**Kick-off: five-inch FPV racing quadcopter, part-built**

Racing clubs and flying schools want a craft that beginners can crash and mend at the track. We'll sell 300 a year as a frame with its motors, speed control and battery lead. The customer adds flight controller, camera, receiver, propellers and battery.

**It must fit**
- 127 mm propellers with M5 nuts. Each gives up to 13 N of thrust, and asks 0.12 N·m at 23,000 rpm lasting and 0.2 N·m at 30,000 rpm for some seconds.
- A six-cell battery, 22.2 V (25.2 V full), up to 220 g, with an XT60 connector and a 20 mm strap.
- Flight controllers with four M3 holes on a 30.5 mm square.
- Customers' own motors, with four M3 on a circle of 16 to 19 mm.
- Our camera pod, made for two round-ended slots, 9 x 2 mm, 22 mm apart, and two 3 mm holes 30 mm apart.

**Targets**
- At most 300 g as sold.
- Without propellers it goes into a 220 mm square case pocket.
- A broken arm is changed at the track with one key, with no soldering and without taking the electronics apart.
- Customers place their antennas where they like, so the structure shouldn't shadow them.
- Outdoor use in dry weather up to 40 °C, in heats of about three minutes.
- Every part that wears or breaks can be had singly for five years after the last sale.

**Cost**
Aim for 250 euros at the factory door. A spare arm should sell for no more than 5 euros, or the schools won't stock them.

**Who makes it**
We're a small maker of flying models, with general machining, sheet cutting, printing and electronics assembly. Moulders, casters, pressers, composite houses, platers and heat treaters are within reach, as are the usual catalogues.

**Design reasoning**

## What thrust and crashes ask for

Four motors lift 4 × 13 = 52 N. With only the battery aboard, a craft near 0.48 kg feels 52 / 0.48 = 108 m/s², gravity included, so the strap must hold 0.22 × 108 = 24 N. In flight the worst bending comes from 13 N at the end of an arm. Crashes are worse and can't be put into one number, so the arms are meant to break alone and come off quickly. The sums below stress the plates more than the arms, so thicker plates must be worked out.

## Where the motors stand

A true X with 104 mm from centre to motor puts neighbours 147 mm apart, which leaves 20 mm between propeller tips. The case would allow more. With arm tips 23.5 mm beyond each axis, the limit is 220 − 47 = 173 mm. The free arm would then grow from 67 to 86 mm and bend twice as far, since deflection goes with the cube of length.

| Choice | Taken | Alternative | Why it loses |
|---|---|---|---|
| Frame | four loose arms between two plates | one routed piece | a broken arm scraps a 194 mm square blank, 376 cm², against about 42 cm² |
| Sheet | phenolic laminate | carbon-fibre laminate | far stiffer and stronger, but it conducts, shadows antennas and works against the 5 euro arm |
| Motor speed | 1,750 rpm/V | 1,400 rpm/V | at 30,000 rpm and 0.2 N·m it needs about 25 V; the battery has 22.2 V |
| Motors | our metal parts round bought cores | complete bought motors | we can't promise single parts for five years |
| Speed control | one board in the middle | a board on each arm | four boards in the crash zone, with battery leads along every arm |

## An arm that leaves without the stack

The arms are 5 mm thick with a 10 mm shank, clamped between 2 mm plates. Each has an M3 bolt 36.6 mm from the centre and shares a stack bolt, 21.6 mm out, with the electronics. At the stack bolt the arm is an open fork. Take out the outer bolt, loosen the stack bolt, and the arm draws outward. The four roots meet in mitres 0.2 mm apart. Frame bolts and motor screws all take a 2 mm key.

The weakest section is at the outer bolt, where 7.3 mm of width is left beside the hole. Stress is 13 × 67.4 / (7.3 × 5² / 6) = 29 MPa, against about 100 MPa for the laminate. Across the middle of the craft, two motors bend the plates with 2 × 13 × 73.5 = 1,911 N·mm. Even if the plates bend separately, that is 1,911 / (17 + 24 mm³) = 47 MPa.

Stiffness is the poor side. At 7 GPa the tip rises 13 × 67.4³ / (3 × 7,000 × 104) = 1.8 mm at full thrust. With about 40 g at the tip the arm rings near 70 Hz, low enough to trouble the flight controller.

## A motor for this propeller

At 1,750 rpm/V the motor gives 60 / (2π × 1,750) = 5.5 mN·m per ampere, so 0.12 N·m takes 22 A and 0.2 N·m takes 37 A. At 30,000 rpm it needs 17.1 V plus 37 A × 0.07 Ω hot, or 19.7 V. Lasting load takes about 15 V, so the battery gives 4 × 22 × 15 / 22.2 = 60 A.

The core is a stock 22 x 7 mm stack with twelve teeth. Fourteen magnets run 0.2 mm outside it. Copper loss at 22 A is 22² × 0.07 = 34 W, so the bell is open between five spokes and the base between its feet.

Two 684 bearings sit against both faces of a step in the base. The shaft slides in them. A screw at its lower end holds it, and thrust goes through the lower bearing into the step. An O-ring squeezed by 0.3 mm preloads the pair with an estimated 12 N, and the rim of its cup stops lift at 0.3 mm. Cup and washer pass through the arm's 9 mm hole, so a rotor comes out with its motor still mounted. Reaction torque puts only 0.2 / (4 × 0.008) = 6 N on each motor screw.

## Materials and processes at 300 a year

With 300 of each plate and 1,200 of each motor part, dies and moulds don't pay. Everything we shape comes from sheet, bar or tube.

| Piece | Material | Process | What it asks of the shape |
|---|---|---|---|
| Arms, plates | phenolic laminate | routed | flat; inside corners wider than the cutter |
| Battery pad | natural rubber | laser-cut | one thickness |
| Motor base, bell | aluminium 7075-T6 | turned, milled, anodised | bearing seats, and bell bore and spigot, each cut in one chucking |
| Flux ring | mild steel S235 | turned from tube, coated | plain ring |
| Shaft | stainless steel 420 | turned, hardened, ground | journal and seat ground in one holding |
| Thrust washer | phosphor bronze | turned | hub and cup on one axis |
| Speed controller | FR4, eight layers | etched, placed, reflowed | parts on both faces |

Bearings, cores, magnets, O-rings, screws, press nuts, silicone mounts, capacitor, plug and cable tie are bought.

## Leads that survive a pull

Three 1.6 mm silicone wires run from each motor along its arm to the board. Their splices lie in a glued sleeve shrunk over a tab of the motor base, to keep a pull off the winding; its hold is to be tested. The sleeve stays 1.8 mm below the turning ring. Red and black 3.6 mm leads go from the board's rear tab to the XT60, with a 680 µF capacitor across them. On a long loose lead the plug could lie 15 mm inside a rear propeller's disc. So the leads are short, the plug lies on the main plate's tail with the capacitor on top, and one cable tie through the two tail holes binds both. Seen from above, they stay at least 3.9 mm outside the discs. The half bridges are rated at 40 V, above the full battery's 25.2 V and the 33 V at which surges are clamped.

## Putting it together and mending it

1. Press eight nuts into the main plate. Lay on the arms and lower plate, drive the bolts from below and stick on the battery pad.
2. Solder lead and capacitor to the board on the bench, then push it down the stack bolts on its soft mounts. The plug comes to rest on the tail, under the capacitor; tie both down. The bolts stand 4.1 mm above the mounts for the flight controller's threaded spacers.
3. Build the motors, screw them on and solder twelve wires.
4. Run each motor alone, without a propeller, to check its direction.

For a new arm, the motor comes off by four screws and hangs on its wires.

## Check against the brief

| Target | Verdict |
|---|---|
| 13 N a motor | arms 29 MPa and plates 47 MPa by hand, of about 100 MPa; peaks at the holes, fatigue and thrust itself to be tested |
| 0.12 and 0.2 N·m | 15 V lasting is within 22.2 V; the peak's 19.7 V leaves only 2.5 / (4 × 37) = 17 mΩ for battery, leads and board, to be measured; estimated winding rise of 75 K to be tested |
| 300 g | 260 g estimated; to be weighed |
| 220 mm pocket | met: 194 mm, with the plug inside the arm tips |
| Motor and pod fits | met: motor slots span 16 to 19 mm; pod slots 9 x 2 mm, 22 mm apart, and 3 mm holes 30 mm apart |
| Flight controller | met: four M3 bolts on a 30.5 mm square, with threaded spacers |
| Propellers | bore and nut fit; capacitor, leads and plug are tied at least 3.9 mm outside the discs, but the battery's half of the plug clears them by only about 2 mm |
| Battery | plug and notches fit; the arms fill the middle between the plates, so the strap must pass in the 4 mm under the board, less the height of its chips: to be tested |
| Arm change | met: one 2 mm key, no soldering, stack stays |
| Antennas | the frame's sheets don't conduct; range to be tested |
| 40 °C air | board estimated near 100 °C in flight wind, windings 40 + 75 = 115 °C near splice sleeves made for 125 °C; to be tested |
| Single spares | depends on stock: cores, magnets and the board's chips must be laid in for five years |
| Cost | not costed; phenolic sheet, small arm blanks and tool-free processes serve it; craft and spare arm must be priced |

Weak spots I must settle:
- **Arms.** Phenolic laminate may prove too soft and weak for racing. No craft is released before flight and crash tests. The fallback is carbon laminate to the same outlines, which gives up the arm price and the antenna freedom, so the buyer must be asked first.
- **Supply.** 60 A is the plug's full rating, and bursts reach about 4 × 37 × 19.7 / 22.2 = 131 A. There is no fuse or switch; pulling the plug is the only isolation. A larger plug, and a switch within reach from outside the discs, are open questions to the buyer.
- **Preload.** Full thrust slightly exceeds it, so the rotor can lift a little; the cup's rim stops it at 0.3 mm. At the least squeeze in tolerance, 0.1 mm, only about 4 N is left, so cord and tolerances must change to keep it above 13 N.
- **Plug.** The tie holds it by friction alone; what pull it takes before the soldered joints feel it is to be tested. To cut the power a hand still reaches in between the rear propellers, so the instructions must demand that the motors are disarmed at the transmitter and all propellers stand still before anyone touches the plug. They must also have the battery's own lead tucked under its strap, clear of the discs. The battery's half of the plug, about 16 mm wide, reaches into the 20 mm between the rear discs. Seen from above that leaves (20 − 16) / 2 = 2 mm on each side, though it lies some 7 mm lower than the propellers; the crash tests must show that they don't touch, or the plug must move forward.
- **Still air.** The board can't carry lasting load without wind, and a propeller jammed in a crash makes none. So the controllers must be set to lower the current, not switch it off, when they run hot, and to stop a blocked motor. Both limits are still to be found by test, and no craft is released before that.

design.py (build123d, millimetres) builds the pieces and their assembly, and ends with product, the parts list, where each made piece names the folder of its shop programs. Its other words: bodies: what moves as one, the first standing still; joins: how the copies of a body hold; joints: a tree, each at 0 in the pose drawn; cables: drawn only; order: each copy with the way it comes from, and how far; show: about six seconds of the product at work; yearly: how many are made in a year; spec: the ratings, loads, sizes and flows of such a product; drives: what moves each axis; tools: tool points with their payload; balances: it walks, flies, swims or balances. Part 1 of 2:

FILE: design.py
import math

from build123d import *


# Frame
MOTOR_REACH = 104  # centre to each rotor axis
ARM_ANGLES = (45, 135, 225, 315)  # rear right, front right, front left, rear left
STACK = 30.5  # standard flight stack: four M3 on a 30.5 mm square
STACK_REACH = STACK / math.sqrt(2)
BOLT_REACH = 36.6
ARM_T = 5
PLATE_T = 2
M3_CLEAR = 3.2
M3_HEAD_D, M3_HEAD_H = 5.7, 1.65
GRIP_W, GRIP_T, GRIP_NOTCH_R, GRIP_CORNER_R = 33, 3, 3.6, 1  # the battery's rubber pad, taller than the bolt heads and notched round them
LOWER_Z = GRIP_T  # it stands on that pad
ARM_Z = LOWER_Z + PLATE_T
DECK_Z = ARM_Z + ARM_T
PLATE_TOP = DECK_Z + PLATE_T

# Arm
SHANK_W = 10
PRONG_REACH, PRONG_R = 19, 4.5
LOBE_REACH, LOBE_R = 10, 5
CROTCH_REACH, CROTCH_R = 13.1, 4
WAIST_Y, WAIST_R = 13.7, 4
NECK_X, NECK_R = 81.5, 15
SHOULDER_X, SHOULDER_Y, SHOULDER_R = 22.3, 5.7, 1
ROOT_R = 1.5
ROOT_END, ROOT_PLAY = 3.6, 0.15  # the forked roots meet in mitres at the centre, 0.2 apart
FORK_MOUTH, FORK_FLARE_L = 5.6, 2.6  # the fork's lead-in finds the stack bolt between the plates
PAD_HOLE = 9
MOTOR_PCD, WIDE_PCD = 16, 19  # standard motor pad: four M3 on a circle of 16 to 19 mm

# Plates: corners are (x, y, radius) of their arcs, hollow ones negative
EAR_R = 5
SIDE_Y, SIDE_R = 18.7, 18.5
TAIL_HOLE = (37.3, 11)
TAIL_CORNERS = [(*TAIL_HOLE, 3.3), (34.7, 19.8, -3)]
NOSE_CORNERS = [(-34.5, 20, -2), (-35, 14.8, 3), (-35, 9.3, 3), (-32.3, 2.8, -3)]
NOSE_HOLE = (-29.6, 15)
POD_HOLE_D = 3
TAB_SLOT_AT, TAB_SLOT_L, SLOT_W = (-31.6, 11), 9, 2
TAIL_SLOT_AT, TAIL_SLOT_L, TAIL_SLOT_ANGLE = (29.7, 12.4), 4, 55
TIE_SLOTS, TIE_SLOT_W = ((29.2, 14),), 3  # (x, length); the tail is whole under the plug
NOSE_WINDOW = [(-24.1, 8.7, 1.1), (-24.1, -8.7, 1.1), (-22.5, 0, 2)]
TAIL_WINDOW_TIP, TAIL_WINDOW_X, TAIL_WINDOW_R = (24.2, 8.5), 21.3, 1.3
VENT_D = 12  # under the board
STRAP_W, STRAP_Y = 21.4, 18  # notches for a 20 mm battery strap
NUT_D, NUT_H, NUT_HOLE_D, NUT_SHANK_H = 5.5, 1.5, 4.2, 1.5  # M3 press nut
NUT_SHANK_D = NUT_HOLE_D + 0.08  # the crests of its knurl are 4.7 across and cut their own grooves

# Motor: heights are above the arm
FOOT_H, FOOT_R, FOOT_WAIST_R, FOOT_WAIST_REACH = 3, 3, 3, 10
TAB_REACH, TAB_W, TAB_T, TAB_CORNER_R, TAB_ROOT_R = 15.4, 6, 0.9, 1, 1.6  # the leads run under this tab of the base, and the sleeve binds them to it
LEAD_SLOT_REACH, LEAD_SLOT = 7.7, (5.8, 3)  # the winding's tails come down through it
BOND = 0.04  # on diameter, for epoxy
BOSS_D, TUBE_D, STEP_D = 12.2, 10.6, 8
BEARING_BORE, BEARING_D, BEARING_W = 4, 9, 4  # 684ZZ
INNER_RING_D, OUTER_RING_BORE, RING_EDGE = 5.6, 5.9, 0.15
BEARING_PRESS, JOURNAL_PLAY = 0.01, 0.008  # N7 in the tube; g5 on the shaft, so that the rotor pulls out by hand
BEARING_SEAT_D = BEARING_D - BEARING_PRESS
LOWER_BEARING_Z = 2.2
STATOR_D, STATOR_H, STATOR_Z = 22, 7, 5.2
STATOR_TOP = STATOR_Z + STATOR_H
UPPER_BEARING_Z = STATOR_TOP - BEARING_W
STATOR_BORE, YOKE_D, STATOR_NOTCH_D = TUBE_D + BOND, 13.2, 0.8  # the notch clocks the stack for winding
TEETH, TOOTH_W, SHOE_T, SLOT_GAP, SLOT_R = 12, 1.6, 0.8, 1.2, 0.2  # the teeth lie under their coils
EPOXY_T, BARE_D = 0.15, 12.5  # fused on the slots and both ends of the stack; its rim, bore and seat are bare
TOOTH_ANGLE = 15  # the leads leave between two teeth
# 21 uWb a tooth through 4 x 10 turns in delta give 1750 rpm a volt; 51 milliohm between leads; the wire takes 63% of the coated slot
TURNS, STRANDS, STRAND_D = 10, 3, 0.3
WIRE_D, COIL_START, COIL_STRAIGHT = 0.33, 6.75, 5.4  # a strand over its enamel
COIL_BUILD = (1.8, 1.9, 2, 2.1, 2.2, 2.25, 2.35, 2.45, 2.45, 2.35)  # half width over each strand of the top layer, from the yoke outward
POLES, MAGNET_W, AIR_GAP = 14, 4.2, 0.2
BELL_D, RING_BORE, RING_H = 27.2, 25.4, 8
RIM_Z, RIM_TOP, RIM_BORE = 13.2, 14.2, 22.6
SPOKE_Z, SPOKE_TIP_Z, HUB_TOP, HUB_FLAT_D = 14.3, 15.2, 17.5, 8
SPOKES, SPOKE_ROOT_W, SPOKE_TIP_W, SPOKE_BEVEL = 5, 3.8, 1.9, 0.25
TIP_BEVEL_REACH, TIP_BEVEL_Z = 12.4, 14.5  # each spoke's end slopes down to the rim
WINDOW_REACH = 4.9
WINDOW_R = 1.3  # for a 2.5 mm cutter
GROOVE_FROM, GROOVE_TO, GROOVE_W, GROOVE_DEPTH = 4, 9.4, 1, 0.5
FINGER_H, MAGNET_PLAY = 2, 0.1  # fingers under the rim space the magnets and take their torque
PRESS = 0.027  # top of s6, in the bell's H7: it holds the shaft while the propeller's lock nut is run on; the nut then clamps the hub on the collar, and the torque goes from hub to propeller
SHAFT_D, SHAFT_PITCH, SHAFT_TOP, THREAD_L, SHAFT_BORE = 5, 0.8, 30.5, 8.5, 2.8  # standard propeller shaft, M5 x 0.8
SHAFT_BORE_L = 14
JOURNAL_D, SEAT_D = BEARING_BORE - JOURNAL_PLAY, SHAFT_D + PRESS
STUB_D = SHAFT_D - 0.04  # passes the bell's bore and a propeller's
# The O-ring, of 60 Shore A, is squeezed by 0.3 and preloads the bearings with 12 N; the tolerances leave 0.1 to 0.45 of that squeeze
O_RING_CORD, O_RING_GAP = 1.5, 1.2
CUP_D, CUP_BORE, CUP_DEPTH = 8.4, 7.6, 0.9  # the thrust washer is a cup for it, whose rim stops the rotor's lift at 0.3
CUP_HUB_D, CUP_HUB_H, CUP_HOLE, CUP_FLOOR_T = 5.4, 0.3, 4.1, 0.5  # its hub bears on the inner ring alone
CUP_FLOOR_Z = LOWER_BEARING_Z - CUP_HUB_H - CUP_FLOOR_T
SHAFT_END = CUP_FLOOR_Z - O_RING_GAP
COLLAR_D, COLLAR_H = 6.5, 0.8
SHAFT_SCREW_D, SHAFT_SCREW_PITCH, SHAFT_SCREW_L, SHAFT_TAP_L, SHAFT_DRILL_D = 2.5, 0.45, 5, 5.5, 2.05
SHAFT_DRILL_L = 6.8  # blind: the shaft is solid in the upper bearing and at its shoulder
WASHER_D, WASHER_BORE, WASHER_T = 8, 2.7, 0.8  # DIN 9021 for M2.5
LEAD_IN = 0.3
SPOKE_ANGLES = (47, 2, 66, 61)
SLEEVE_FROM, SLEEVE_L, SLEEVE_WALL, SLEEVE_R = 10.4, 16, 0.4, 1.1
SLEEVE_H = FOOT_H + SLEEVE_WALL
SLEEVE_SECTIONS = ((0, 8.4, SLEEVE_H), (6, 8.4, SLEEVE_H), (11.5, 7.4, 3.1), (12.5, 6.6, 2.6), (SLEEVE_L, 6.4, 2.6))  # (along, width, height): it steps down behind the splices
LEAD_Z, SPLICE_AT, TAIL_D = 1.25, 8, 0.7  # in the sleeve each lead is soldered to the tails of two phases
SPLICE_SLEEVE_D, SPLICE_SLEEVE_L = 1.9, 6  # each splice, 3 long, has a thin sleeve of its own that keeps it from the other two
SPLICE_LANE, SPLICE_Z = SPLICE_SLEEVE_D + 0.05, SLEEVE_WALL + SPLICE_SLEEVE_D / 2

# Speed controller
MOUNT_D, MOUNT_WAIST_D, MOUNT_BORE, MOUNT_FOOT_H, MOUNT_CAP_H = 6.2, 4, 2.7, 2.5, 1.3  # the bore grips the bolt's thread
BOARD_T = 1.6
BOARD_Z = PLATE_TOP + NUT_H + MOUNT_FOOT_H
BOARD_TOP = BOARD_Z + BOARD_T
BOARD_FRONT, BOARD_REAR, BOARD_SIDE, BOARD_BAND, BOARD_EAR_R, BOARD_CORNER_R = -19.8, 18.6, 19.7, 12.5, 3.4, 0.5
BOARD_TAB_END, BOARD_TAB_W = 26, 13.2
PHASE_PITCH, PHASE_PAD_Y, PHASE_PAD = 4.1, 17.4, (2.8, 3.6)
PHASE_X = [(2.5 - k) * PHASE_PITCH for k in range(3)]
BATTERY_PAD_AT, BATTERY_PAD = (22.5, 3.7), (6, 4.6)
BATTERY_HOLE_X, BATTERY_HOLE_D = 23.4, 3.2  # plated: the lead's core goes through and feeds all eight layers
PHASE_JOINT_H, BATTERY_JOINT_H = 2, 4
SOCKET_X = -16.6  # JST SH, ten pins
STAKING_X, STAKING = -14.05, (1.6, 13, 1.6)

# Battery lead
CAP_D, CAP_L, CAP_BEAD_AT, CAP_PIN_PITCH, CAP_PIN_D, CAP_PIN_L = 12.5, 25, 3.2, 5, 0.8, 2
CAP_AT = (30, 0, 26.9)  # it lies along the craft on the plug's lip, over the battery leads
CAP_WIRES = {1: [(26, 0.9, 20.2), (27.2, 1.3, 23.8)], -1: [(26, -6.6, 20), (27.4, -5.5, 23.6)]}
PLUG_L, PLUG_W, PLUG_H, PLUG_BEVEL, PLUG_WALL, PLUG_DEPTH = 12.5, 15.6, 8.1, 2.6, 0.8, 8  # XT60 male
PLUG_PIN_PITCH, PLUG_PIN_D, PLUG_CUP_D, PLUG_CUP_L = 7.2, 3.5, 4.4, 4.5  # XT60 pins and solder cups
PLUG_LIP, PLUG_LIP_L = 0.4, 1.2
TONGUE_R, TONGUE_L, TONGUE_T = 4.5, 0.8, 1  # the lip curves into the cover on both broad faces
PANEL_AT, PANEL, PANEL_DEPTH = (3, 1), (2.8, 11.6), 0.25  # the sunk panel beside the lip
COVER_L, COVER_W, COVER_H, COVER_BORE = 11, 15.2, 7.8, 6
COVER_RIBS, COVER_RIB_PITCH, COVER_RIB_L, COVER_RIB_D = 3, 2.4, 10, 1.2
PLUG_AT = (46, 0, 16.2)  # its cover's ribs stand on the main plate's tail
TIE_W, TIE_T, TIE_ASIDE = 2.5, 1, 10.25  # the tie goes down through the two tail holes, along their inner sides
TIE_HEAD_AT, TIE_HEAD, TIE_LEAN = (10.5, 18.3), (3, 4), 14
MOTOR_WIRE_D, BATTERY_WIRE_D = 1.6, 3.6

FLOOR = (Align.CENTER, Align.CENTER, Align.MIN)


def polar(reach, angle, x=0):
    return x + reach * math.cos(math.radians(angle)), reach * math.sin(math.radians(angle))


def mirrored(corners):
    """The other side of an outline that is symmetric about X."""
    return [(x, -y, r) for x, y, r in reversed(corners)]


def turned(corners, count):
    """The corners repeated round the origin."""
    return [(*polar(math.hypot(x, y), math.degrees(math.atan2(y, x)) + 360 * k / count), r) for k in range(count) for x, y, r in corners]


def outline(corners):
    """A face bounded by arcs (x, y, radius) and their common tangents, anticlockwise. A hollow arc has a negative radius, a sharp corner none."""
    sides = []
    for (x0, y0, r0), (x1, y1, r1) in zip(corners, corners[1:] + corners[:1]):
        heading = math.atan2(y1 - y0, x1 - x0) + math.asin((r0 - r1) / math.hypot(x1 - x0, y1 - y0))
        out = Vector(math.sin(heading), -math.cos(heading))
        sides.append((Vector(x0, y0) + out * r0, Vector(x1, y1) + out * r1))
    edges = []
    for (start, end), (after, _) in zip(sides, sides[1:] + sides[:1]):
        edges.append(Edge.make_line(start, end))
        if (after - end).length > 1e-6:
            edges.append(Edge.make_tangent_arc(end, end - start, after))
    return Face(Wire(edges))


def section(points):
    """Half the section of a turned piece, from (diameter, z) points."""
    return Face(Wire.make_polygon([(d / 2, 0, z) for d, z in points]))


def make_arm():
    edge = SHANK_W / 2
    side = [
        (*polar(PRONG_REACH, 45, MOTOR_REACH), PRONG_R),
        (MOTOR_REACH, WAIST_Y, -WAIST_R),
        (*polar(LOBE_REACH, 135, MOTOR_REACH), LOBE_R),
        (NECK_X, edge + NECK_R, -NECK_R),
        (BOLT_REACH + 2 * ROOT_R, edge + NECK_R, -NECK_R),
        (SHOULDER_X, SHOULDER_Y, SHOULDER_R),
        (SHOULDER_X - 2 * ROOT_R, edge + ROOT_R, -ROOT_R),
        (edge + ROOT_PLAY, edge, 0),
        (ROOT_END, ROOT_END - ROOT_PLAY, 0),
        (ROOT_END, FORK_MOUTH / 2, 0),
        (ROOT_END + FORK_FLARE_L, M3_CLEAR / 2, 0),
    ]
    fork = (STACK_REACH, 0, -M3_CLEAR / 2)  # open, so that the arm draws out once its outer bolt is gone
    with BuildPart() as arm:
        with BuildSketch():
            add(outline([(MOTOR_REACH + CROTCH_REACH, 0, -CROTCH_R), *side, fork, *mirrored(side)]))
            with Locations((MOTOR_REACH, 0)):
                Circle(PAD_HOLE / 2, mode=Mode.SUBTRACT)
                with PolarLocations((MOTOR_PCD + WIDE_PCD) / 4, 4, 45):
                    SlotCenterToCenter((WIDE_PCD - MOTOR_PCD) / 2, M3_CLEAR, mode=Mode.SUBTRACT)
        extrude(amount=ARM_T)
        with Locations((BOLT_REACH, 0, ARM_T)):
            Hole(M3_CLEAR / 2)
    return arm.part


def bolt_places():
    return [polar(reach, angle) for reach in (BOLT_REACH, STACK_REACH) for angle in ARM_ANGLES]


def both_sides(x, y):
    return (x, y), (x, -y)


def make_main_plate():
    side = [*TAIL_CORNERS, (*polar(BOLT_REACH, 45), EAR_R), (0, SIDE_Y + SIDE_R, -SIDE_R), (*polar(BOLT_REACH, 135), EAR_R), *NOSE_CORNERS]
    upper_tip, lower_tip = both_sides(*TAIL_WINDOW_TIP)
    bend_r = 2 * TAIL_WINDOW_R
    chevron = [(*upper_tip, TAIL_WINDOW_R), (TAIL_WINDOW_X + 2 * bend_r, 0, 2 * bend_r + TAIL_WINDOW_R), (*lower_tip, TAIL_WINDOW_R), (TAIL_WINDOW_X + 2 * bend_r, 0, TAIL_WINDOW_R - 2 * bend_r)]
    with BuildPart() as plate:
        with BuildSketch():
            add(outline(side + mirrored(side)))
            add(outline(NOSE_WINDOW), mode=Mode.SUBTRACT)
            add(outline(chevron), mode=Mode.SUBTRACT)
            Circle(VENT_D / 2, mode=Mode.SUBTRACT)
            with Locations(*both_sides(*TAB_SLOT_AT)):
                SlotOverall(TAB_SLOT_L, SLOT_W, mode=Mode.SUBTRACT)
            for at, way in zip(both_sides(*TAIL_SLOT_AT), (-1, 1)):
                with Locations(at):
                    SlotOverall(TAIL_SLOT_L, SLOT_W, rotation=way * TAIL_SLOT_ANGLE, mode=Mode.SUBTRACT)
            for x, length in TIE_SLOTS:
                with Locations((x, 0)):
                    SlotOverall(length, TIE_SLOT_W, rotation=90, mode=Mode.SUBTRACT)
        extrude(amount=PLATE_T)
        with Locations(*bolt_places()):
            Hole(NUT_HOLE_D / 2)
        with Locations(*both_sides(*NOSE_HOLE), *both_sides(*TAIL_HOLE)):
            Hole(POD_HOLE_D / 2)
    return plate.part


def make_lower_plate():
    shoulder = Vector(SHOULDER_X, SHOULDER_Y).rotate(Axis.Z, 45)  # flush with the arm's
    notch = [(shoulder.X, shoulder.Y, SHOULDER_R), (STRAP_W / 2 - ROOT_R, STRAP_Y + ROOT_R, -ROOT_R)]
    quarter = [(*polar(BOLT_REACH, 45), EAR_R), *notch, *[(-x, y, r) for x, y, r in reversed(notch)]]
    with BuildPart() as plate:
        with BuildSketch():
            add(outline(turned(quarter, 4)))  # front and rear like the sides
        extrude(amount=PLATE_T)
        with Locations(*bolt_places()):
            Hole(M3_CLEAR / 2)
    return plate.part


def make_battery_pad():
    out, aside = GRIP_W / 2 - GRIP_CORNER_R, STACK / 2 - GRIP_NOTCH_R - GRIP_CORNER_R
    quarter = [(out, aside, GRIP_CORNER_R), (STACK / 2, STACK / 2, -GRIP_NOTCH_R), (aside, out, GRIP_CORNER_R)]
    with BuildPart() as pad:
        with BuildSketch():
            add(outline(turned(quarter, 4)))
        extrude(amount=GRIP_T)
    return pad.part


def feet_corners():
    return turned([(*polar(MOTOR_PCD / 2, 45), FOOT_R), (0, FOOT_WAIST_REACH, -FOOT_WAIST_R)], 4)


def tabbed_corners(root_r=TAB_ROOT_R):
    """The feet with the lead tab in place of the waist on -X."""
    feet, (foot, _), root_y = feet_corners(), polar(MOTOR_PCD / 2, 45), TAB_W / 2 + root_r
    root_x = foot + math.sqrt((FOOT_R + root_r) ** 2 - (foot - root_y) ** 2) + 0.1
    side = [(-root_x, root_y, -root_r), (TAB_CORNER_R - TAB_REACH, TAB_W / 2 - TAB_CORNER_R, TAB_CORNER_R)]
    return [*feet[:3], *side, *mirrored(side), *feet[4:]]


def make_motor_base():
    step_from, mouth_d = LOWER_BEARING_Z + BEARING_W, BEARING_SEAT_D + 2 * LEAD_IN
    with BuildPart() as base:
        with BuildSketch():
            add(outline(feet_corners()))
        extrude(amount=FOOT_H)
        with BuildSketch(Plane.XY.offset(FOOT_H)):
            add(outline(tabbed_corners()))
        extrude(amount=-TAB_T)
        with BuildSketch(), Locations((-LEAD_SLOT_REACH, 0)):
            SlotOverall(*LEAD_SLOT, rotation=90)
        extrude(amount=FOOT_H, mode=Mode.SUBTRACT)
        Cylinder(BOSS_D / 2, STATOR_Z, align=FLOOR)
        Cylinder(TUBE_D / 2, STATOR_TOP, align=FLOOR)
        chamfer(base.edges().sort_by(Axis.Z)[-1], LEAD_IN / 2)
        bore = [(0, 0), (mouth_d, 0), (BEARING_SEAT_D, LEAD_IN), (BEARING_SEAT_D, step_from), (STEP_D, step_from), (STEP_D, UPPER_BEARING_Z), (BEARING_SEAT_D, UPPER_BEARING_Z),
                (BEARING_SEAT_D, STATOR_TOP - LEAD_IN), (mouth_d, STATOR_TOP), (0, STATOR_TOP)]
        revolve(section(bore), Axis.Z, mode=Mode.SUBTRACT)
        with PolarLocations(MOTOR_PCD / 2, 4, 45):
            Cylinder(3 / 2, FOOT_H, align=FLOOR, mode=Mode.SUBTRACT)  # M3
    return base.part


def stator_slot():
    """The corners of the winding slot that lies on +X, out to the stator's rim and past it."""
    tooth = 180 / TEETH
    on_tooth = lambda reach: Vector(reach, -TOOTH_W / 2).rotate(Axis.Z, tooth)
    root, head = on_tooth(YOKE_D / 2 - SLOT_R / 2), on_tooth(STATOR_D / 2 - SHOE_T)
    side = [(STATOR_D / 2 + 1, SLOT_GAP / 2), (STATOR_D / 2 - SHOE_T * 0.75, SLOT_GAP / 2), (head.X, head.Y), (root.X, root.Y)]
    return side + [(x, -y) for x, y in reversed(side)]


def make_lamination_stack():
    """Bonded sheets under their epoxy; z = 0 is the bare seat."""
    with BuildSketch() as slot:
        Polygon(*stator_slot(), align=None)
        offset(amount=-EPOXY_T, kind=Kind.INTERSECTION)
        fillet(slot.vertices().filter_by(lambda v: v.X < STATOR_D / 2), SLOT_R)
    with BuildPart() as stack:
        with BuildSketch(Plane.XY.offset(-EPOXY_T)):
            Circle(STATOR_D / 2)
            with PolarLocations(0, TEETH, 180 / TEETH):
                add(slot.sketch, mode=Mode.SUBTRACT)
        extrude(amount=STATOR_H + 2 * EPOXY_T)
        fillet(stack.edges().filter_by(Plane.XY).filter_by(GeomType.LINE).group_by(SortBy.LENGTH, tol_digits=2)[-1], EPOXY_T)  # the teeth's corners, under the wire
        with Locations((0, 0, -EPOXY_T), (0, 0, STATOR_H)):
            Cylinder(BARE_D / 2, EPOXY_T, align=FLOOR, mode=Mode.SUBTRACT)
        Hole(STATOR_BORE / 2)
        with Locations((STATOR_BORE / 2, 0)):
            Hole(STATOR_NOTCH_D / 2)
    return stack.part


def make_coil():
    """The winding of the tooth on +X, with the stack's middle at z = 0."""
    half, bulge = COIL_STRAIGHT / 2, WIRE_D / 12
    ends = [COIL_START + k * WIRE_D for k in range(len(COIL_BUILD) + 1)]
    valleys = [COIL_BUILD[0], *map(min, COIL_BUILD, COIL_BUILD[1:]), COIL_BUILD[-1]]
    with BuildSketch() as turns:
        with BuildLine():
            for k, build in enumerate(COIL_BUILD):
                SagittaArc((ends[k], valleys[k] - bulge), (ends[k + 1], valleys[k + 1] - bulge), bulge)
            Polyline((ends[-1], valleys[-1] - bulge), (ends[-1], 0), (ends[0], 0), (ends[0], valleys[0] - bulge))
        make_face()
    with BuildPart() as coil:
        extrude(turns.sketch, half, dir=(0, 0, 1))
        revolve(Pos(0, 0, half) * turns.sketch, Axis((0, 0, half), (1, 0, 0)), 90)
        mirror(about=Plane.XZ)
        mirror(about=Plane.XY)
        Box(STATOR_D, TOOTH_W + 2 * EPOXY_T, STATOR_H + 2 * EPOXY_T, mode=Mode.SUBTRACT)
    return coil.part


def spoke_height(reach):
    return HUB_TOP - (HUB_TOP - SPOKE_TIP_Z) * max(2 * reach - HUB_FLAT_D, 0) / (BELL_D - HUB_FLAT_D)


def bell_window(past=0):
    """The opening between the spoke on +X and the next; it runs out past the rim."""
    half = 180 / SPOKES
    root = Vector((WINDOW_REACH - SPOKE_ROOT_W / 2 * math.sin(math.radians(half))) / math.cos(math.radians(half)), SPOKE_ROOT_W / 2)
    flank = (Vector(BELL_D / 2, SPOKE_TIP_W / 2) - root).normalized()
    far = root + flank * (BELL_D / 2 + past)
    across = lambda p: Vector(p.X, -p.Y).rotate(Axis.Z, 2 * half)
    with BuildSketch() as window:
        Polygon(root, far, Vector(*polar(far.length * 1.2, half)), across(far), across(root), align=None)
        fillet(window.vertices().sort_by_distance((0, 0, 0))[:2], WINDOW_R)
    return window.sketch


def groove_floor():
    """The ends of the floor of a spoke's groove, as (reach, z)."""
    return [(reach, spoke_height(reach) - GROOVE_DEPTH) for reach in (GROOVE_FROM, GROOVE_TO)]


def make_bell():
    spigot_d, spigot_z = RING_BORE - BOND, STATOR_TOP - FINGER_H
    (x0, z0), (x1, z1) = groove_floor()
    window = bell_window()
    with BuildPart() as bell:
        revolve(section([(SHAFT_D, HUB_TOP), (HUB_FLAT_D, HUB_TOP), (BELL_D, SPOKE_TIP_Z), (BELL_D, RIM_Z + LEAD_IN / 2), (BELL_D - LEAD_IN, RIM_Z), (spigot_d, RIM_Z), (spigot_d, spigot_z + LEAD_IN),
                         (spigot_d - LEAD_IN, spigot_z), (RIM_BORE, spigot_z), (RIM_BORE, SPOKE_Z), (SHAFT_D + 2 * LEAD_IN, SPOKE_Z), (SHAFT_D, SPOKE_Z + LEAD_IN)]), Axis.Z)
        with BuildSketch(Plane.XY.offset(RIM_TOP)):
            with PolarLocations(0, SPOKES):
                add(window)
        extrude(amount=HUB_TOP, mode=Mode.SUBTRACT)
        crown = bell.edges().filter_by(lambda edge: edge.bounding_box().min.Z > SPOKE_TIP_Z - 0.01)
        chamfer(crown.filter_by(lambda edge: edge.geom_type != GeomType.CIRCLE), SPOKE_BEVEL)
        revolve(section([(2 * TIP_BEVEL_REACH, spoke_height(TIP_BEVEL_REACH)), (BELL_D, TIP_BEVEL_Z), (BELL_D + 1, TIP_BEVEL_Z), (BELL_D + 1, HUB_TOP), (2 * TIP_BEVEL_REACH, HUB_TOP)]), Axis.Z, mode=Mode.SUBTRACT)
        with BuildSketch(Plane.XY.offset(spigot_z)):
            with PolarLocations(RIM_BORE / 2, POLES):
                Rectangle(2 * (BELL_D - RIM_BORE), MAGNET_W + MAGNET_PLAY)
        extrude(amount=FINGER_H, mode=Mode.SUBTRACT)
        with BuildPart(mode=Mode.PRIVATE) as groove:
            with BuildSketch(Plane.XZ):
                Polygon((x0, z0), (x1, z1), (x1, HUB_TOP + 1), (x0, HUB_TOP + 1), align=None)
            extrude(amount=GROOVE_W / 2, both=True)
            with Locations((x0, 0, z0), (x1, 0, z1)):
                Cylinder(GROOVE_W / 2, HUB_TOP - SPOKE_Z, align=FLOOR)
        with PolarLocations(0, SPOKES):
            add(groove.part, mode=Mode.SUBTRACT)
    return bell.part


def make_flux_ring():
    low, edge = RIM_Z - RING_H, LEAD_IN / 2
    with BuildPart() as ring:
        revolve(section([(RING_BORE, low), (BELL_D - 2 * edge, low), (BELL_D, low + edge), (BELL_D, RIM_Z - edge), (BELL_D - 2 * edge, RIM_Z), (RING_BORE + 2 * edge, RIM_Z), (RING_BORE, RIM_Z - edge)]), Axis.Z)
    return ring.part


def make_magnet():
    with BuildPart() as magnet:
        with BuildSketch(Plane.XY.offset(STATOR_Z)):
            Circle((RING_BORE - BOND) / 2)
            Circle(STATOR_D / 2 + AIR_GAP, mode=Mode.SUBTRACT)
            Rectangle(BELL_D, MAGNET_W, align=(Align.MIN, Align.CENTER), mode=Mode.INTERSECT)
        extrude(amount=STATOR_H)
    return magnet.part


def shaft_profile():
    """The outside of the shaft from its lower end up, as (diameter, z)."""
    collar_z, thread_z = SPOKE_Z - COLLAR_H, SHAFT_TOP - THREAD_L
    return [(JOURNAL_D - LEAD_IN, SHAFT_END), (JOURNAL_D, SHAFT_END + LEAD_IN), (JOURNAL_D, STATOR_TOP), (SHAFT_D, STATOR_TOP), (SHAFT_D, collar_z), (COLLAR_D, collar_z), (COLLAR_D, SPOKE_Z),
            (SEAT_D, SPOKE_Z), (SEAT_D, HUB_TOP), (STUB_D, HUB_TOP + LEAD_IN), (STUB_D, thread_z - LEAD_IN), (SHAFT_D, thread_z), (SHAFT_D, SHAFT_TOP - 0.5), (SHAFT_D - 1, SHAFT_TOP)]


def make_shaft():
    bore_end, tap_end, drill_end = SHAFT_TOP - SHAFT_BORE_L, SHAFT_END + SHAFT_TAP_L, SHAFT_END + SHAFT_DRILL_L
    point = lambda d: d / 2 / math.tan(math.radians(59))
    hollow = [(SHAFT_BORE, SHAFT_TOP), (SHAFT_BORE, bore_end), (0, bore_end - point(SHAFT_BORE))]
    screw_hole = [(0, drill_end + point(SHAFT_DRILL_D)), (SHAFT_DRILL_D, drill_end), (SHAFT_DRILL_D, tap_end), (SHAFT_SCREW_D, tap_end), (SHAFT_SCREW_D, SHAFT_END)]
    with BuildPart() as shaft:
        revolve(section([*shaft_profile(), *hollow, *screw_hole]), Axis.Z)
        shoulder = shaft.edges().filter_by(GeomType.CIRCLE).filter_by_position(Axis.Z, STATOR_TOP - 0.01, STATOR_TOP + 0.01)
        fillet(shoulder.sort_by(SortBy.RADIUS)[0], RING_EDGE)
    return shaft.part


def make_tube(outside, bore, length):
    with BuildPart() as tube:
        Cylinder(outside / 2, length, align=FLOOR)
        Hole(bore / 2)
    return tube.part


def make_thrust_washer():
    back_z, rim_z = LOWER_BEARING_Z - CUP_HUB_H, CUP_FLOOR_Z - CUP_DEPTH
    with BuildPart() as washer:
        revolve(section([(CUP_HOLE, LOWER_BEARING_Z), (CUP_HUB_D, LOWER_BEARING_Z), (CUP_HUB_D, back_z), (CUP_D, back_z), (CUP_D, rim_z), (CUP_BORE, rim_z), (CUP_BORE, CUP_FLOOR_Z), (CUP_HOLE, CUP_FLOOR_Z)]), Axis.Z)
    return washer.part


def make_inner_ring():
    with BuildPart() as ring:
        add(make_tube(INNER_RING_D, BEARING_BORE, BEARING_W))
        chamfer(ring.edges().filter_by(GeomType.CIRCLE).group_by(SortBy.RADIUS)[0], RING_EDGE)
    return ring.part


def make_o_ring():
    with BuildPart() as ring:
        Torus((BEARING_BORE + O_RING_CORD) / 2, O_RING_CORD / 2)
    return ring.part


def make_outer_ring():
    """The outer ring with its balls and shields."""
    shield_d, sunk = STEP_D - LEAD_IN, 0.2
    with BuildPart() as ring:
        revolve(section([(shield_d, 0), (BEARING_D - LEAD_IN, 0), (BEARING_D, LEAD_IN / 2), (BEARING_D, BEARING_W - LEAD_IN / 2), (BEARING_D - LEAD_IN, BEARING_W), (shield_d, BEARING_W),
                         (shield_d, BEARING_W - sunk), (OUTER_RING_BORE, BEARING_W - sunk), (OUTER_RING_BORE, sunk), (shield_d, sunk)]), Axis.Z)
    return ring.part


def make_button_screw(d, length, head_d, head_h, key):
    """ISO 7380."""
    rim, tip = 0.15 * head_h, 0.12 * d
    with BuildPart() as screw:
        with BuildSketch(Plane.XZ):
            with BuildLine():
                Polyline((0.6 * key, head_h), (0, head_h), (0, -length), (d / 2 - tip, -length), (d / 2, tip - length), (d / 2, 0), (head_d / 2, 0), (head_d / 2, rim))
                RadiusArc((head_d / 2, rim), (0.6 * key, head_h), -0.55 * head_d)
            make_face()
        revolve(axis=Axis.Z)
        with BuildSketch(Plane.XY.offset(head_h)):
            RegularPolygon(key / 2, 6, major_radius=False)
        extrude(amount=-0.65 * head_h, mode=Mode.SUBTRACT)
    return screw.part


def make_m3_screw(length):
    return make_button_screw(3, length, M3_HEAD_D, M3_HEAD_H, 2)


def make_press_nut():
    with BuildPart() as nut:
        revolve(section([(3, -NUT_SHANK_H), (NUT_SHANK_D, -NUT_SHANK_H), (NUT_SHANK_D, 0), (NUT_D, 0), (NUT_D, NUT_H - LEAD_IN), (NUT_D - 2 * LEAD_IN, NUT_H), (3 + 2 * LEAD_IN, NUT_H), (3, NUT_H - LEAD_IN)]), Axis.Z)
    return nut.part


def make_soft_mount():
    """z = 0 is the board's underside."""
    top = BOARD_T + MOUNT_CAP_H
    with BuildPart() as mount:
        revolve(section([(MOUNT_BORE, -MOUNT_FOOT_H), (MOUNT_D, -MOUNT_FOOT_H), (MOUNT_D, 0), (MOUNT_WAIST_D, 0), (MOUNT_WAIST_D, BOARD_T), (MOUNT_D, BOARD_T), (MOUNT_D, top), (MOUNT_BORE, top)]), Axis.Z)
        rims = mount.edges().filter_by(GeomType.CIRCLE).group_by(SortBy.RADIUS)[-1].sort_by(Axis.Z)
        fillet([rims[0], rims[-1]], 0.4)
    return mount.part


def board_corners():
    r, ear, tab = BOARD_CORNER_R, STACK / 2, BOARD_TAB_W / 2
    notch = ear + math.sqrt((BOARD_EAR_R + r) ** 2 - (ear - BOARD_BAND - r) ** 2) + 0.1
    side = [(BOARD_TAB_END - 2 * r, tab - 2 * r, 2 * r), (BOARD_REAR + 2 * r, tab + 2 * r, -2 * r), (ear, ear, BOARD_EAR_R), (BOARD_BAND + r, notch, -r), (BOARD_BAND - r, BOARD_SIDE - r, r),
            (r - BOARD_BAND, BOARD_SIDE - r, r), (-BOARD_BAND - r, notch, -r), (-ear, ear, BOARD_EAR_R), (-notch, BOARD_BAND + r, -r), (BOARD_FRONT + r, BOARD_BAND - r, r)]
    return side + mirrored(side)


def make_esc_board():
    with BuildPart() as board:
        with BuildSketch():
            add(outline(board_corners()))
        extrude(amount=BOARD_T)
        with GridLocations(STACK, STACK, 2, 2):
            Hole(MOUNT_WAIST_D / 2)
        with Locations(*both_sides(BATTERY_HOLE_X, BATTERY_PAD_AT[1])):
            Hole(BATTERY_HOLE_D / 2)
    return board.part


def make_bead(width, length, height):
    """A bead of solder or silicone on a flat face."""
    round_r = 0.45 * min(width, length)
    with BuildPart() as bead:
        with BuildSketch():
            RectangleRounded(width, length, round_r)
        extrude(amount=height)
        fillet(bead.edges().group_by(Axis.Z)[-1], 0.95 * round_r)
    return bead.part


def make_battery_joint():
    """The bead on the pad, and the solder that fills the hole under it."""
    with BuildPart() as joint:
        add(make_bead(*BATTERY_PAD, BATTERY_JOINT_H))
        with Locations((BATTERY_HOLE_X - BATTERY_PAD_AT[0], 0, -BOARD_T)):
            Cylinder((BATTERY_HOLE_D - BOND) / 2, BOARD_T, align=FLOOR)
    return joint.part


def make_lead_sleeve():
    """It lies on z = 0."""
    with BuildPart() as sleeve:
        for wall, mode in ((0, Mode.ADD), (SLEEVE_WALL, Mode.SUBTRACT)):
            for x, width, height in SLEEVE_SECTIONS:
                with BuildSketch(Plane.YZ.offset(x)), Locations((0, height / 2)):
                    RectangleRounded(width - 2 * wall, height - 2 * wall, SLEEVE_R - wall)
            loft(ruled=True, mode=mode)
    return sleeve.part


def make_splice_sleeve():
    """Shrunk onto the lead's insulation; along z."""
    return make_tube(SPLICE_SLEEVE_D, MOTOR_WIRE_D, SPLICE_SLEEVE_L)


def make_capacitor():
    """Along z from its sealed end, the two pins below."""
    bead_r, sunk, rim = 1, 0.3, 1.5
    with BuildPart() as can:
        Cylinder(CAP_D / 2, CAP_L, align=FLOOR)
        fillet(can.edges().filter_by(GeomType.CIRCLE), bead_r)
        with Locations((0, 0, CAP_BEAD_AT)):
            Torus(CAP_D / 2 + bead_r / 2, bead_r * 1.2, mode=Mode.SUBTRACT)
        with Locations((0, 0, 0), (0, 0, CAP_L)):
            Cylinder(CAP_D / 2 - rim, 2 * sunk, mode=Mode.SUBTRACT)
        with Locations((0, 0, CAP_L - sunk)):
            with PolarLocations(0, 3):
                Box(CAP_D / 2 - 1.2 * rim, sunk, sunk, align=(Align.MIN, Align.CENTER, Align.CENTER), mode=Mode.SUBTRACT)  # vent
        with Locations((0, 0, -CAP_PIN_L)):
            with GridLocations(CAP_PIN_PITCH, 0, 2, 1):
                Cylinder(CAP_PIN_D / 2, CAP_PIN_L + sunk, align=FLOOR)
    return can.part


def make_capacitor_wire(side):
    """From the plus (1) or minus (-1) battery joint to the capacitor's pin, as it lies in the craft."""
    x, y = BATTERY_PAD_AT
    start = (x + BATTERY_PAD[0] / 4, side * y - BATTERY_PAD[1] / 2 + 0.3, BOARD_TOP + 1)
    pin = (CAPACITOR * Pos(-side * CAP_PIN_PITCH / 2, 0, -0.6 * CAP_PIN_L)).position
    with BuildPart() as wire:
        with BuildLine():
            path = Spline(start, *CAP_WIRES[side], pin)
        with BuildSketch(Plane(path @ 0, z_dir=path % 0)):
            Circle(MOTOR_WIRE_D / 2)
        sweep()
        add(Pos(x, side * y, BOARD_TOP) * make_battery_joint(), mode=Mode.SUBTRACT)
        add(CAPACITOR * make_capacitor(), mode=Mode.SUBTRACT)
    return wire.part


def plug_section(grow):
    """An XT60's key shape: bevelled on the minus side."""
    w, h, bevel = PLUG_W / 2 + grow, PLUG_H / 2 + grow, PLUG_BEVEL + grow / 2
    with BuildSketch(Plane.YZ) as key:
        Polygon((w, -h), (w, h), (bevel - w, h), (-w, h - bevel), (-w, bevel - h), (bevel - w, -h), align=None)
        fillet(key.vertices(), 0.6)
    return key.sketch


def plug_tongues():
    with BuildPart() as tongues:
        with Locations(*[(TONGUE_R - TONGUE_L, 0, way * (PLUG_H / 2 + PLUG_LIP - TONGUE_T / 2)) for way in (1, -1)]):
            Cylinder(TONGUE_R, TONGUE_T)
        split(bisect_by=Plane.YZ, keep=Keep.BOTTOM)
    return tongues.part


def make_plug():
    """The mouth opens toward +X; x = 0 is where the cover meets it."""
    shell, lip, mouth = plug_section(0), plug_section(PLUG_LIP), Pos(PLUG_L, 0, 0) * plug_section(-PLUG_WALL)
    tongues = plug_tongues()
    with BuildPart() as plug:
        extrude(shell, PLUG_L, dir=(1, 0, 0))
        extrude(lip, PLUG_LIP_L, dir=(1, 0, 0))
        add(tongues)
        with Locations(*[(*PANEL_AT, way * PLUG_H / 2) for way in (1, -1)]):
            Box(*PANEL, 2 * PANEL_DEPTH, mode=Mode.SUBTRACT)
        extrude(mouth, PLUG_DEPTH, dir=(-1, 0, 0), mode=Mode.SUBTRACT)
        for start, d, length, mode in ((0, PLUG_PIN_D, PLUG_L - 1, Mode.ADD), (0, PLUG_CUP_D, -PLUG_CUP_L, Mode.ADD), (-1, BATTERY_WIRE_D, 1 - PLUG_CUP_L, Mode.SUBTRACT)):
            with BuildSketch(Plane.YZ.offset(start)):
                with GridLocations(PLUG_PIN_PITCH, 0, 2, 1):
                    Circle(d / 2)
            extrude(amount=length, mode=mode)
    return plug.part


def make_plug_cover():
    tongues = plug_tongues()
    with BuildPart() as cover:
        with BuildSketch(Plane.YZ):
            RectangleRounded(COVER_W, COVER_H, 0.4 * COVER_H)
        extrude(amount=-COVER_L)
        fillet(cover.edges().group_by(Axis.X)[0], 0.5)
        add(tongues, mode=Mode.SUBTRACT)
        for start, d, length in ((0, PLUG_CUP_D, PLUG_CUP_L), (-PLUG_CUP_L, COVER_BORE, COVER_L)):
            with BuildSketch(Plane.YZ.offset(start)):
                with GridLocations(PLUG_PIN_PITCH, 0, 2, 1):
                    Circle(d / 2)
            extrude(amount=-length, mode=Mode.SUBTRACT)
        with BuildPart(mode=Mode.PRIVATE) as rib:
            Cylinder(COVER_RIB_D / 2, COVER_RIB_L, rotation=(90, 0, 0))
            fillet(rib.edges().filter_by(GeomType.CIRCLE), 0.4 * COVER_RIB_D)
        with Locations(*[(-0.55 * COVER_L, 0, way * (COVER_H - COVER_RIB_D / 2) / 2) for way in (1, -1)]):
            with GridLocations(COVER_RIB_PITCH, 0, COVER_RIBS, 1):
                add(rib.part)
    return cover.part


def make_cable_tie():
    """Drawn tight round capacitor, plug and tail: x is across the craft, y is up and z = 0 is its middle."""
    loop = lambda grow: outline([(TIE_ASIDE, DECK_Z, grow), (TIE_ASIDE, PLATE_TOP, grow), (0, CAP_AT[2], CAP_D / 2 + grow), (-TIE_ASIDE, PLATE_TOP, grow), (-TIE_ASIDE, DECK_Z, grow)])
    with BuildPart() as tie:
        with BuildSketch():
            add(loop(TIE_T))
            with Locations(TIE_HEAD_AT):
                Rectangle(*TIE_HEAD, rotation=TIE_LEAN)
            add(loop(0), mode=Mode.SUBTRACT)
        extrude(amount=TIE_W / 2, both=True)
    return tie.part

# Places
FLIP = Rot(180, 0, 0)
ARMS = [Rot(0, 0, angle) for angle in ARM_ANGLES]
STATORS = [arm * Pos(MOTOR_REACH, 0, DECK_Z) for arm in ARMS]
ROTORS = [Location(stator.position, (0, 0, angle)) for stator, angle in zip(STATORS, SPOKE_ANGLES)]
SLEEVES = [stator * Rot(0, 0, 180) * Pos(SLEEVE_FROM, 0, 0) for stator in STATORS]
SPLICES = [sleeve * Pos(SPLICE_AT - SPLICE_SLEEVE_L / 2, lane * SPLICE_LANE, SPLICE_Z) * Rot(0, 90, 0) for sleeve in SLEEVES for lane in (-1, 0, 1)]
CORNERS = ((1, 1), (-1, 1), (-1, -1), (1, -1))
CAPACITOR = Pos(*CAP_AT) * Rot(0, 90, 0) * Rot(0, 0, -90)  # each pin on the side of its battery joint
PLUG = Pos(*PLUG_AT)
BEARING_HEIGHTS = (LOWER_BEARING_Z, UPPER_BEARING_Z)

if __name__ == "__main__":
    arm, nut, mount, base, stack, coil = make_arm(), make_press_nut(), make_soft_mount(), make_motor_base(), make_lamination_stack(), make_coil()
    bell, ring, magnet, shaft, cup, sleeve = make_bell(), make_flux_ring(), make_magnet(), make_shaft(), make_thrust_washer(), make_lead_sleeve()
    outer_ring, inner_ring, o_ring, washer = make_outer_ring(), make_inner_ring(), make_o_ring(), make_tube(WASHER_D, WASHER_BORE, WASHER_T)
    arm_bolt, stack_bolt, motor_screw = make_m3_screw(12), make_m3_screw(20), make_m3_screw(8)
    shaft_screw = make_button_screw(SHAFT_SCREW_D, SHAFT_SCREW_L, 4.7, 1.4, 1.5)
    phase_joint, battery_joint, splice_sleeve = make_bead(*PHASE_PAD, PHASE_JOINT_H), make_battery_joint(), make_splice_sleeve()
    assembly = Compound(children=[
        Pos(0, 0, DECK_Z) * make_main_plate(),  # Main plate-1
        Pos(0, 0, LOWER_Z) * make_lower_plate(),  # Lower plate-1
        Pos() * make_battery_pad(),  # Battery pad-1
        *[place * Pos(0, 0, ARM_Z) * arm for place in ARMS],  # Arm
        *[Pos(x, y, PLATE_TOP) * nut for x, y in bolt_places()],  # Press nut
        *[place * Pos(BOLT_REACH, 0, LOWER_Z) * FLIP * arm_bolt for place in ARMS],  # Arm bolt
        *[place * Pos(STACK_REACH, 0, LOWER_Z) * FLIP * stack_bolt for place in ARMS],  # Stack bolt
        *[place * Pos(STACK_REACH, 0, BOARD_Z) * mount for place in ARMS],  # Soft mount
        Pos(0, 0, BOARD_Z) * make_esc_board(),  # ESC board-1
        *[Pos(sx * x, sy * PHASE_PAD_Y, BOARD_TOP) * phase_joint for sx, sy in CORNERS for x in PHASE_X],  # Phase joint
        *[Pos(x, y, BOARD_TOP) * battery_joint for x, y in both_sides(*BATTERY_PAD_AT)],  # Battery joint
        Pos(STAKING_X, 0, BOARD_TOP) * make_bead(*STAKING),  # Socket staking-1
        CAPACITOR * make_capacitor(),  # Capacitor-1
        Pos() * make_capacitor_wire(1),  # Capacitor plus wire-1
        Pos() * make_capacitor_wire(-1),  # Capacitor minus wire-1
        PLUG * make_plug(),  # Battery plug-1
        PLUG * make_plug_cover(),  # Plug cover-1
        Plane.YZ.offset(TAIL_HOLE[0]).location * make_cable_tie(),  # Cable tie-1
        *[place * base for place in STATORS],  # Motor base
        *[place * Rot(0, 0, 45 + 90 * k) * Pos(MOTOR_PCD / 2, 0, -ARM_T) * FLIP * motor_screw for place in STATORS for k in range(4)],  # Motor screw
        *[place * Location((0, 0, STATOR_Z), (0, 0, TOOTH_ANGLE)) * stack for place in STATORS],  # Lamination stack
        *[place * Location((0, 0, STATOR_Z + STATOR_H / 2), (0, 0, TOOTH_ANGLE + 360 * k / TEETH)) * coil for place in STATORS for k in range(TEETH)],  # Coil
        *[place * Pos(0, 0, z) * outer_ring for place in STATORS for z in BEARING_HEIGHTS],  # Bearing outer ring
        *[place * Pos(0, 0, z) * inner_ring for place in ROTORS for z in BEARING_HEIGHTS],  # Bearing inner ring
        *[place * sleeve for place in SLEEVES],  # Lead sleeve
        *[place * splice_sleeve for place in SPLICES],  # Splice sleeve
        *[place * bell for place in ROTORS],  # Bell
        *[place * ring for place in ROTORS],  # Flux ring
        *[place * Rot(0, 0, 360 * k / POLES) * magnet for place in ROTORS for k in range(POLES)],  # Magnet
        *[place * shaft for place in ROTORS],  # Shaft
        *[place * Pos(0, 0, SHAFT_END + O_RING_GAP / 2) * o_ring for place in ROTORS],  # Preload ring
        *[place * cup for place in ROTORS],  # Thrust washer
        *[place * Pos(0, 0, SHAFT_END - WASHER_T) * washer for place in ROTORS],  # Shaft washer
        *[place * Pos(0, 0, SHAFT_END - WASHER_T) * FLIP * shaft_screw for place in ROTORS],  # Shaft screw
    ])


def copies(name, motor=0, each=1):
    """The names of one motor's copies of a piece."""
    return [f"{name}-{motor * each + k + 1}" for k in range(each)]


def one(name, motor):
    return f"{name}-{motor + 1}"


def point(place, x=0, y=0, z=0):
    return (place * Pos(x, y, z)).position


def cable(d, finish, points):
    """A cable on the frame through these points; it passes each on the circle through its neighbours."""
    points = [Vector(p) for p in points]
    ways = [((b - p) / (b - p).length ** 2 + (p - a) / (p - a).length ** 2).normalized() for a, p, b in zip(points, points[1:], points[2:])]
    ways = [(points[1] - points[0]).normalized(), *ways, (points[-1] - points[-2]).normalized()]
    return {"d": d, "finish": finish, "through": [["frame", [round(v, 2) for v in p], [round(v, 3) for v in way]] for p, way in zip(points, ways)]}


# The curl of the three phase wires round a stack bolt, from the pad outward: (x, y, height over the board)
CURLS = (
    [(10.3, 14.8, 1.5), (11.8, 11.3, 2.1), (15.3, 9.9, 2.1), (18.7, 11.4, 1.3), (20.1, 15, -0.1), (19.4, 20.5, -2.3)],
    [(6.2, 14.8, 1.5), (8.4, 10.3, 2.4), (14, 8.1, 2.7), (19.2, 10, 2.4), (21.3, 14.5, 1.2), (21, 20.5, -1.3)],
    [(2.1, 14.8, 1.5), (5, 9, 2.5), (12.5, 6.5, 3.6), (19.4, 8.2, 3.6), (22.6, 13.5, 2.3), (22.8, 20, -0.1)],
)
# Their run along each arm: stations (along the arm, height over it), and each wire's offset there from the arm's middle toward the craft's side
RUN_STATIONS = ((37, 4.2), (47, 2.2), (58, 1.5), (68, 1.5))
RUNS = (
    ((5.6, 6, 4.8, 2.6), (4, 4.3, 3.1, 0.9), (-1, -1.2, -1.4, -1.6)),
    ((6.2, 3.8, 1, 0), (4.5, 2.1, -0.7, -1.7), (2.8, 0.4, -2.4, -3.4)),
    ((6.4, 6, 5.2, 3.7), (4.7, 4.3, 3.5, 2), (3, 2.6, 1.8, 0.3)),
    ((4.6, 4.8, 2.8, 1.4), (3, 3.1, 1.1, -0.3), (-8, -7.2, -5.6, -3.8)),
)
STRAYS = {0: [(23, 20, 0.5), (26, 25.6, -1)], 3: [(24.5, 13.5, 1.6)]}
TAIL_RISE = ((SPLICE_AT, 0), (2, 0), (-0.6, 0), (-2.2, 0.7), (-2.9, 2.3), (-2.9, 3))  # under the tab, and up through its slot into the winding: (along, up)
LANE = MOTOR_WIRE_D + 0.05


def phase_wire(motor, phase):
    sx, sy = CORNERS[motor]
    hand = sx * sy
    curl = [(PHASE_X[phase], PHASE_PAD_Y, MOTOR_WIRE_D / 2 + 0.1), *CURLS[phase]]
    run = [point(ARMS[motor], x, hand * offset, DECK_Z + z) for (x, z), offset in zip(RUN_STATIONS, RUNS[motor][phase])]
    if phase == 2 and motor in STRAYS:
        curl[-2 if motor else -1:], run = STRAYS[motor], run if motor else run[1:]
    inside = ((SLEEVE_L + 1, LANE, LEAD_Z), (SLEEVE_L - 3, SPLICE_LANE, SPLICE_Z), (SPLICE_AT, SPLICE_LANE, SPLICE_Z))
    sleeved = [point(SLEEVES[motor], x, hand * (phase - 1) * lane, z) for x, lane, z in inside]
    return cable(MOTOR_WIRE_D, "black silicone", [*[(sx * x, sy * y, BOARD_TOP + z) for x, y, z in curl], *run, *sleeved])


def winding_tail(motor, phase):
    return cable(TAIL_D, "copper", [point(SLEEVES[motor], x, (phase - 1) * SPLICE_LANE, SPLICE_Z + z) for x, z in TAIL_RISE])


def battery_wire(side, finish):
    x, y = BATTERY_PAD_AT
    pad = [(x + along, side * y, BOARD_TOP + BATTERY_WIRE_D / 2 + 0.1) for along in (0, 4)]
    return cable(BATTERY_WIRE_D, finish, [*pad, *[point(PLUG, x, side * PLUG_PIN_PITCH / 2, z) for x, z in ((-COVER_L, 0.8), (-PLUG_CUP_L - 0.5, 0), (-1, 0))]])


MOTORS = range(len(ARM_ANGLES))
ROTOR_NAMES = ("rear right rotor", "front right rotor", "front left rotor", "rear left rotor")
SPINS = (-1, 1, -1, 1)  # diagonal pairs turn the same way
KV, VOLTS = 1750, 22.2
# A 5-inch propeller asks the peak torque at 30,000 rpm and the rated at 23,000. There a motor takes 22 A at 15 V, 68% of the battery's volts
LASTING_AMPS = 60  # from the battery: 4 x 22 A x 68%; the plug's rating too
THRUST = 13  # newtons a motor, with a 5-inch propeller
UP, DOWN = [0, 0, 1], [0, 0, -1]


def put(names, way=None, travel=None, **more):
    return {"put": names, **({"from": list(way), "travel": travel} if way else {}), **more}


def motor_steps(m):
    outer, inner = copies("Bearing outer ring", m, 2), copies("Bearing inner ring", m, 2)
    return [
        {"group": f"rotor {m + 1}", "steps": [
            put([one("Bell", m)]), put([one("Shaft", m)], DOWN, 22), put([one("Flux ring", m)], DOWN, 14), put(copies("Magnet", m, POLES), DOWN, 14)]},
        {"group": f"stator {m + 1}", "steps": [put([one("Lamination stack", m)]), *[put([coil], in_place="wound") for coil in copies("Coil", m, TEETH)]]},
        {"group": f"motor {m + 1}", "steps": [
            put([one("Motor base", m)]), put([outer[0], inner[0]], DOWN, 10), put([outer[1], inner[1]], UP, 10), put([f"@stator {m + 1}"], UP, 12),
            *[put([splice], SLEEVES[m].x_axis.direction, 10) for splice in copies("Splice sleeve", m, 3)],
            put([one("Lead sleeve", m)], SLEEVES[m].x_axis.direction, 12), put([f"@rotor {m + 1}"], UP, 16),
            *[put([one(name, m)], DOWN, 10) for name in ("Thrust washer", "Preload ring", "Shaft washer", "Shaft screw")]]},
        put([f"@motor {m + 1}"], UP, 10), put(copies("Motor screw", m, 4), DOWN, 12),
    ]


def motor_joins(m):
    """The light press fits of the bearings and the shaft go together with retaining compound."""
    return [
        [one("Lamination stack", m), one("Motor base", m), "glue"],
        *[[coil, one("Lamination stack", m), "tie"] for coil in copies("Coil", m, TEETH)],
        [one("Lead sleeve", m), one("Motor base", m), "glue"],
        *[[splice, one("Lead sleeve", m), "glue"] for splice in copies("Splice sleeve", m, 3)],  # bedded in its adhesive lining
        *[[ring, one("Motor base", m), "press"] for ring in copies("Bearing outer ring", m, 2)],
        [one("Shaft", m), one("Bell", m), "press"],
        [one("Flux ring", m), one("Bell", m), "glue"],
        *[[magnet, one("Flux ring", m), "glue"] for magnet in copies("Magnet", m, POLES)],
    ]


product = {
    "name": "FPV racing quadcopter",
    "yearly": 300,
    "pieces": {
        "Main plate": {"folder": "main_plate", "material": "phenolic laminate", "finish": "#2e2f31 plastic"},
        "Lower plate": {"folder": "lower_plate", "material": "phenolic laminate", "finish": "#2e2f31 plastic"},
        "Arm": {"folder": "arm", "material": "phenolic laminate", "finish": "#2e2f31 plastic"},
        "Battery pad": {"folder": "battery_pad", "material": "rubber NR", "finish": "black rubber"},
        "Press nut": {"bought": "broaching press nut M3, knurled, for a 4.2 hole", "material": "steel", "finish": "nickel", "grams": 0.3,
                      "threads": [{"male": False, "d": 3, "pitch": 0.5, "from": [0, 0, NUT_H], "to": [0, 0, -NUT_SHANK_H]}]},
        "Arm bolt": {"bought": "ISO7380 M3x12", "finish": "stainless steel"},
        "Stack bolt": {"bought": "ISO7380 M3x20", "finish": "stainless steel"},
        "Soft mount": {"bought": "silicone grommet M3 for a 4 mm board hole", "material": "silicone", "finish": "#12a5dc plastic", "grams": 0.1},
        "ESC board": {"folder": "esc_board", "material": "FR4", "finish": "black plastic"},
        # Tin-silver-copper solder, 217 C, with no-clean flux; the board is warmed to 120 C from below for the battery joints
        "Phase joint": {"bought": "solder SAC305 (Sn96.5Ag3Cu0.5), motor wire joint", "material": "solder", "finish": "tin", "grams": 0.1},
        "Battery joint": {"bought": "solder SAC305 (Sn96.5Ag3Cu0.5), battery wire joint", "material": "solder", "finish": "tin", "grams": 0.4},
        "Socket staking": {"bought": "RTV silicone adhesive, bead", "material": "silicone", "finish": "#dfe6ea plastic", "grams": 0.05},
        "Capacitor": {"bought": "low-ESR electrolytic capacitor 680 uF 35 V, 12.5 x 25", "finish": "#111113 plastic", "grams": 4.5},
        **{f"Capacitor {pole} wire": {"bought": "silicone wire 20 AWG", "material": "copper", "finish": "#1c1c1e plastic", "grams": 0.2} for pole in ("plus", "minus")},
        "Battery plug": {"bought": "XT60H-M battery plug 60 A with cover", "material": "PA6", "finish": "#303133 plastic", "grams": 3.6},
        "Plug cover": {"bought": "XT60H-M battery plug 60 A with cover", "material": "PA6", "finish": "#6f7385 plastic", "grams": 0.7},
        "Cable tie": {"bought": "nylon cable tie 2.5 x 150, cut off at its head", "material": "PA6", "finish": "black plastic", "grams": 0.3},
        "Motor base": {"folder": "motor_base", "material": "aluminium 7075-T6", "finish": "#17181b anodised",
                       "threads": [{"male": False, "d": 3, "pitch": 0.5, "from": [*polar(MOTOR_PCD / 2, a), 0], "to": [*polar(MOTOR_PCD / 2, a), FOOT_H]} for a in ARM_ANGLES]},
        "Motor screw": {"bought": "ISO7380 M3x8", "finish": "blackened steel"},  # frame bolts, motor screws and shaft screws go in with medium thread locker
        "Lamination stack": {"bought": "stator core 2207, 12 slots, 35 bonded sheets of 0.2 mm silicon steel 20JNEH1200, epoxy powder coated 0.15 mm", "material": "electrical steel", "finish": "#66751c paint", "grams": 8.3},
        # Each phase is one bundle of strands round four teeth, and the three meet the leads in delta inside the sleeve; the runs from coil to coil are left out
        "Coil": {"bought": f"enamelled copper wire {STRANDS} x {STRAND_D} mm class 200, stator coil of {TURNS} turns, 25 V 37 A", "material": "copper", "finish": "copper", "grams": 0.44},
        "Bearing outer ring": {"bought": "BEARING 684"},
        "Bearing inner ring": {"bought": "BEARING 684"},
        "Lead sleeve": {"bought": f"adhesive-lined heat-shrink sleeve 9 mm, {SLEEVE_L} long", "material": "polyolefin", "finish": "#232325 plastic", "grams": 0.1},
        "Splice sleeve": {"bought": f"thin-wall heat-shrink sleeve 2 mm, 125 C, {SPLICE_SLEEVE_L} long", "material": "polyolefin", "finish": "#232325 plastic", "grams": 0.01},
        "Bell": {"folder": "bell", "material": "aluminium 7075-T6", "finish": "#17181b anodised"},  # the finished rotor is balanced with a dab of epoxy putty
        "Flux ring": {"folder": "flux_ring", "material": "mild steel S235", "finish": "#17181b paint"},
        "Magnet": {"bought": "arc magnet N52H 7 x 4.2 x 1.5, nickel plated", "material": "neodymium", "finish": "nickel", "grams": 0.33},
        "Shaft": {"folder": "shaft", "material": "stainless steel 420", "finish": "stainless steel",
                  "threads": [{"male": True, "d": SHAFT_D, "pitch": SHAFT_PITCH, "from": [0, 0, SHAFT_TOP], "to": [0, 0, SHAFT_TOP - THREAD_L]},
                              {"male": False, "d": SHAFT_SCREW_D, "pitch": SHAFT_SCREW_PITCH, "from": [0, 0, SHAFT_END], "to": [0, 0, SHAFT_END + SHAFT_TAP_L]}]},
        "Preload ring": {"bought": f"ORING {BEARING_BORE}x{O_RING_CORD}", "material": "rubber FKM", "finish": "black rubber"},
        "Thrust washer": {"folder": "thrust_washer", "material": "phosphor bronze", "finish": "bronze"},
        "Shaft washer": {"bought": f"large washer DIN 9021 M{SHAFT_SCREW_D}", "material": "steel", "finish": "zinc steel", "grams": 0.28},
        "Shaft screw": {"bought": f"ISO7380 M{SHAFT_SCREW_D}x{SHAFT_SCREW_L}", "finish": "blackened steel"},
    },
    "bodies": {"frame": ["Main plate-1"], **{
        ROTOR_NAMES[m]: [*[one(name, m) for name in ("Shaft", "Bell", "Flux ring", "Preload ring", "Thrust washer", "Shaft washer", "Shaft screw")], *copies("Magnet", m, POLES), *copies("Bearing inner ring", m, 2)] for m in MOTORS}},
    "joins": [
        *[[nut, "Main plate-1", "press"] for nut in copies("Press nut", each=8)],
        *[[one("Soft mount", m), one("Stack bolt", m), "press"] for m in MOTORS],  # they grip until the flight controller's spacers go on above them
        *[[joint, "ESC board-1", "solder"] for joint in copies("Phase joint", each=12) + copies("Battery joint", each=2)],
        *[[f"Capacitor {pole} wire-1", end, "solder"] for pole, joint in zip(("plus", "minus"), copies("Battery joint", each=2)) for end in (joint, "Capacitor-1")],
        ["Socket staking-1", "ESC board-1", "glue"],
        ["Cable tie-1", "Main plate-1", "tie"],
        ["Cable tie-1", "Capacitor-1", "tie"],  # the plug is pinched between capacitor and tail
        ["Battery pad-1", "Lower plate-1", "glue"],
        *[join for m in MOTORS for join in motor_joins(m)],
    ],
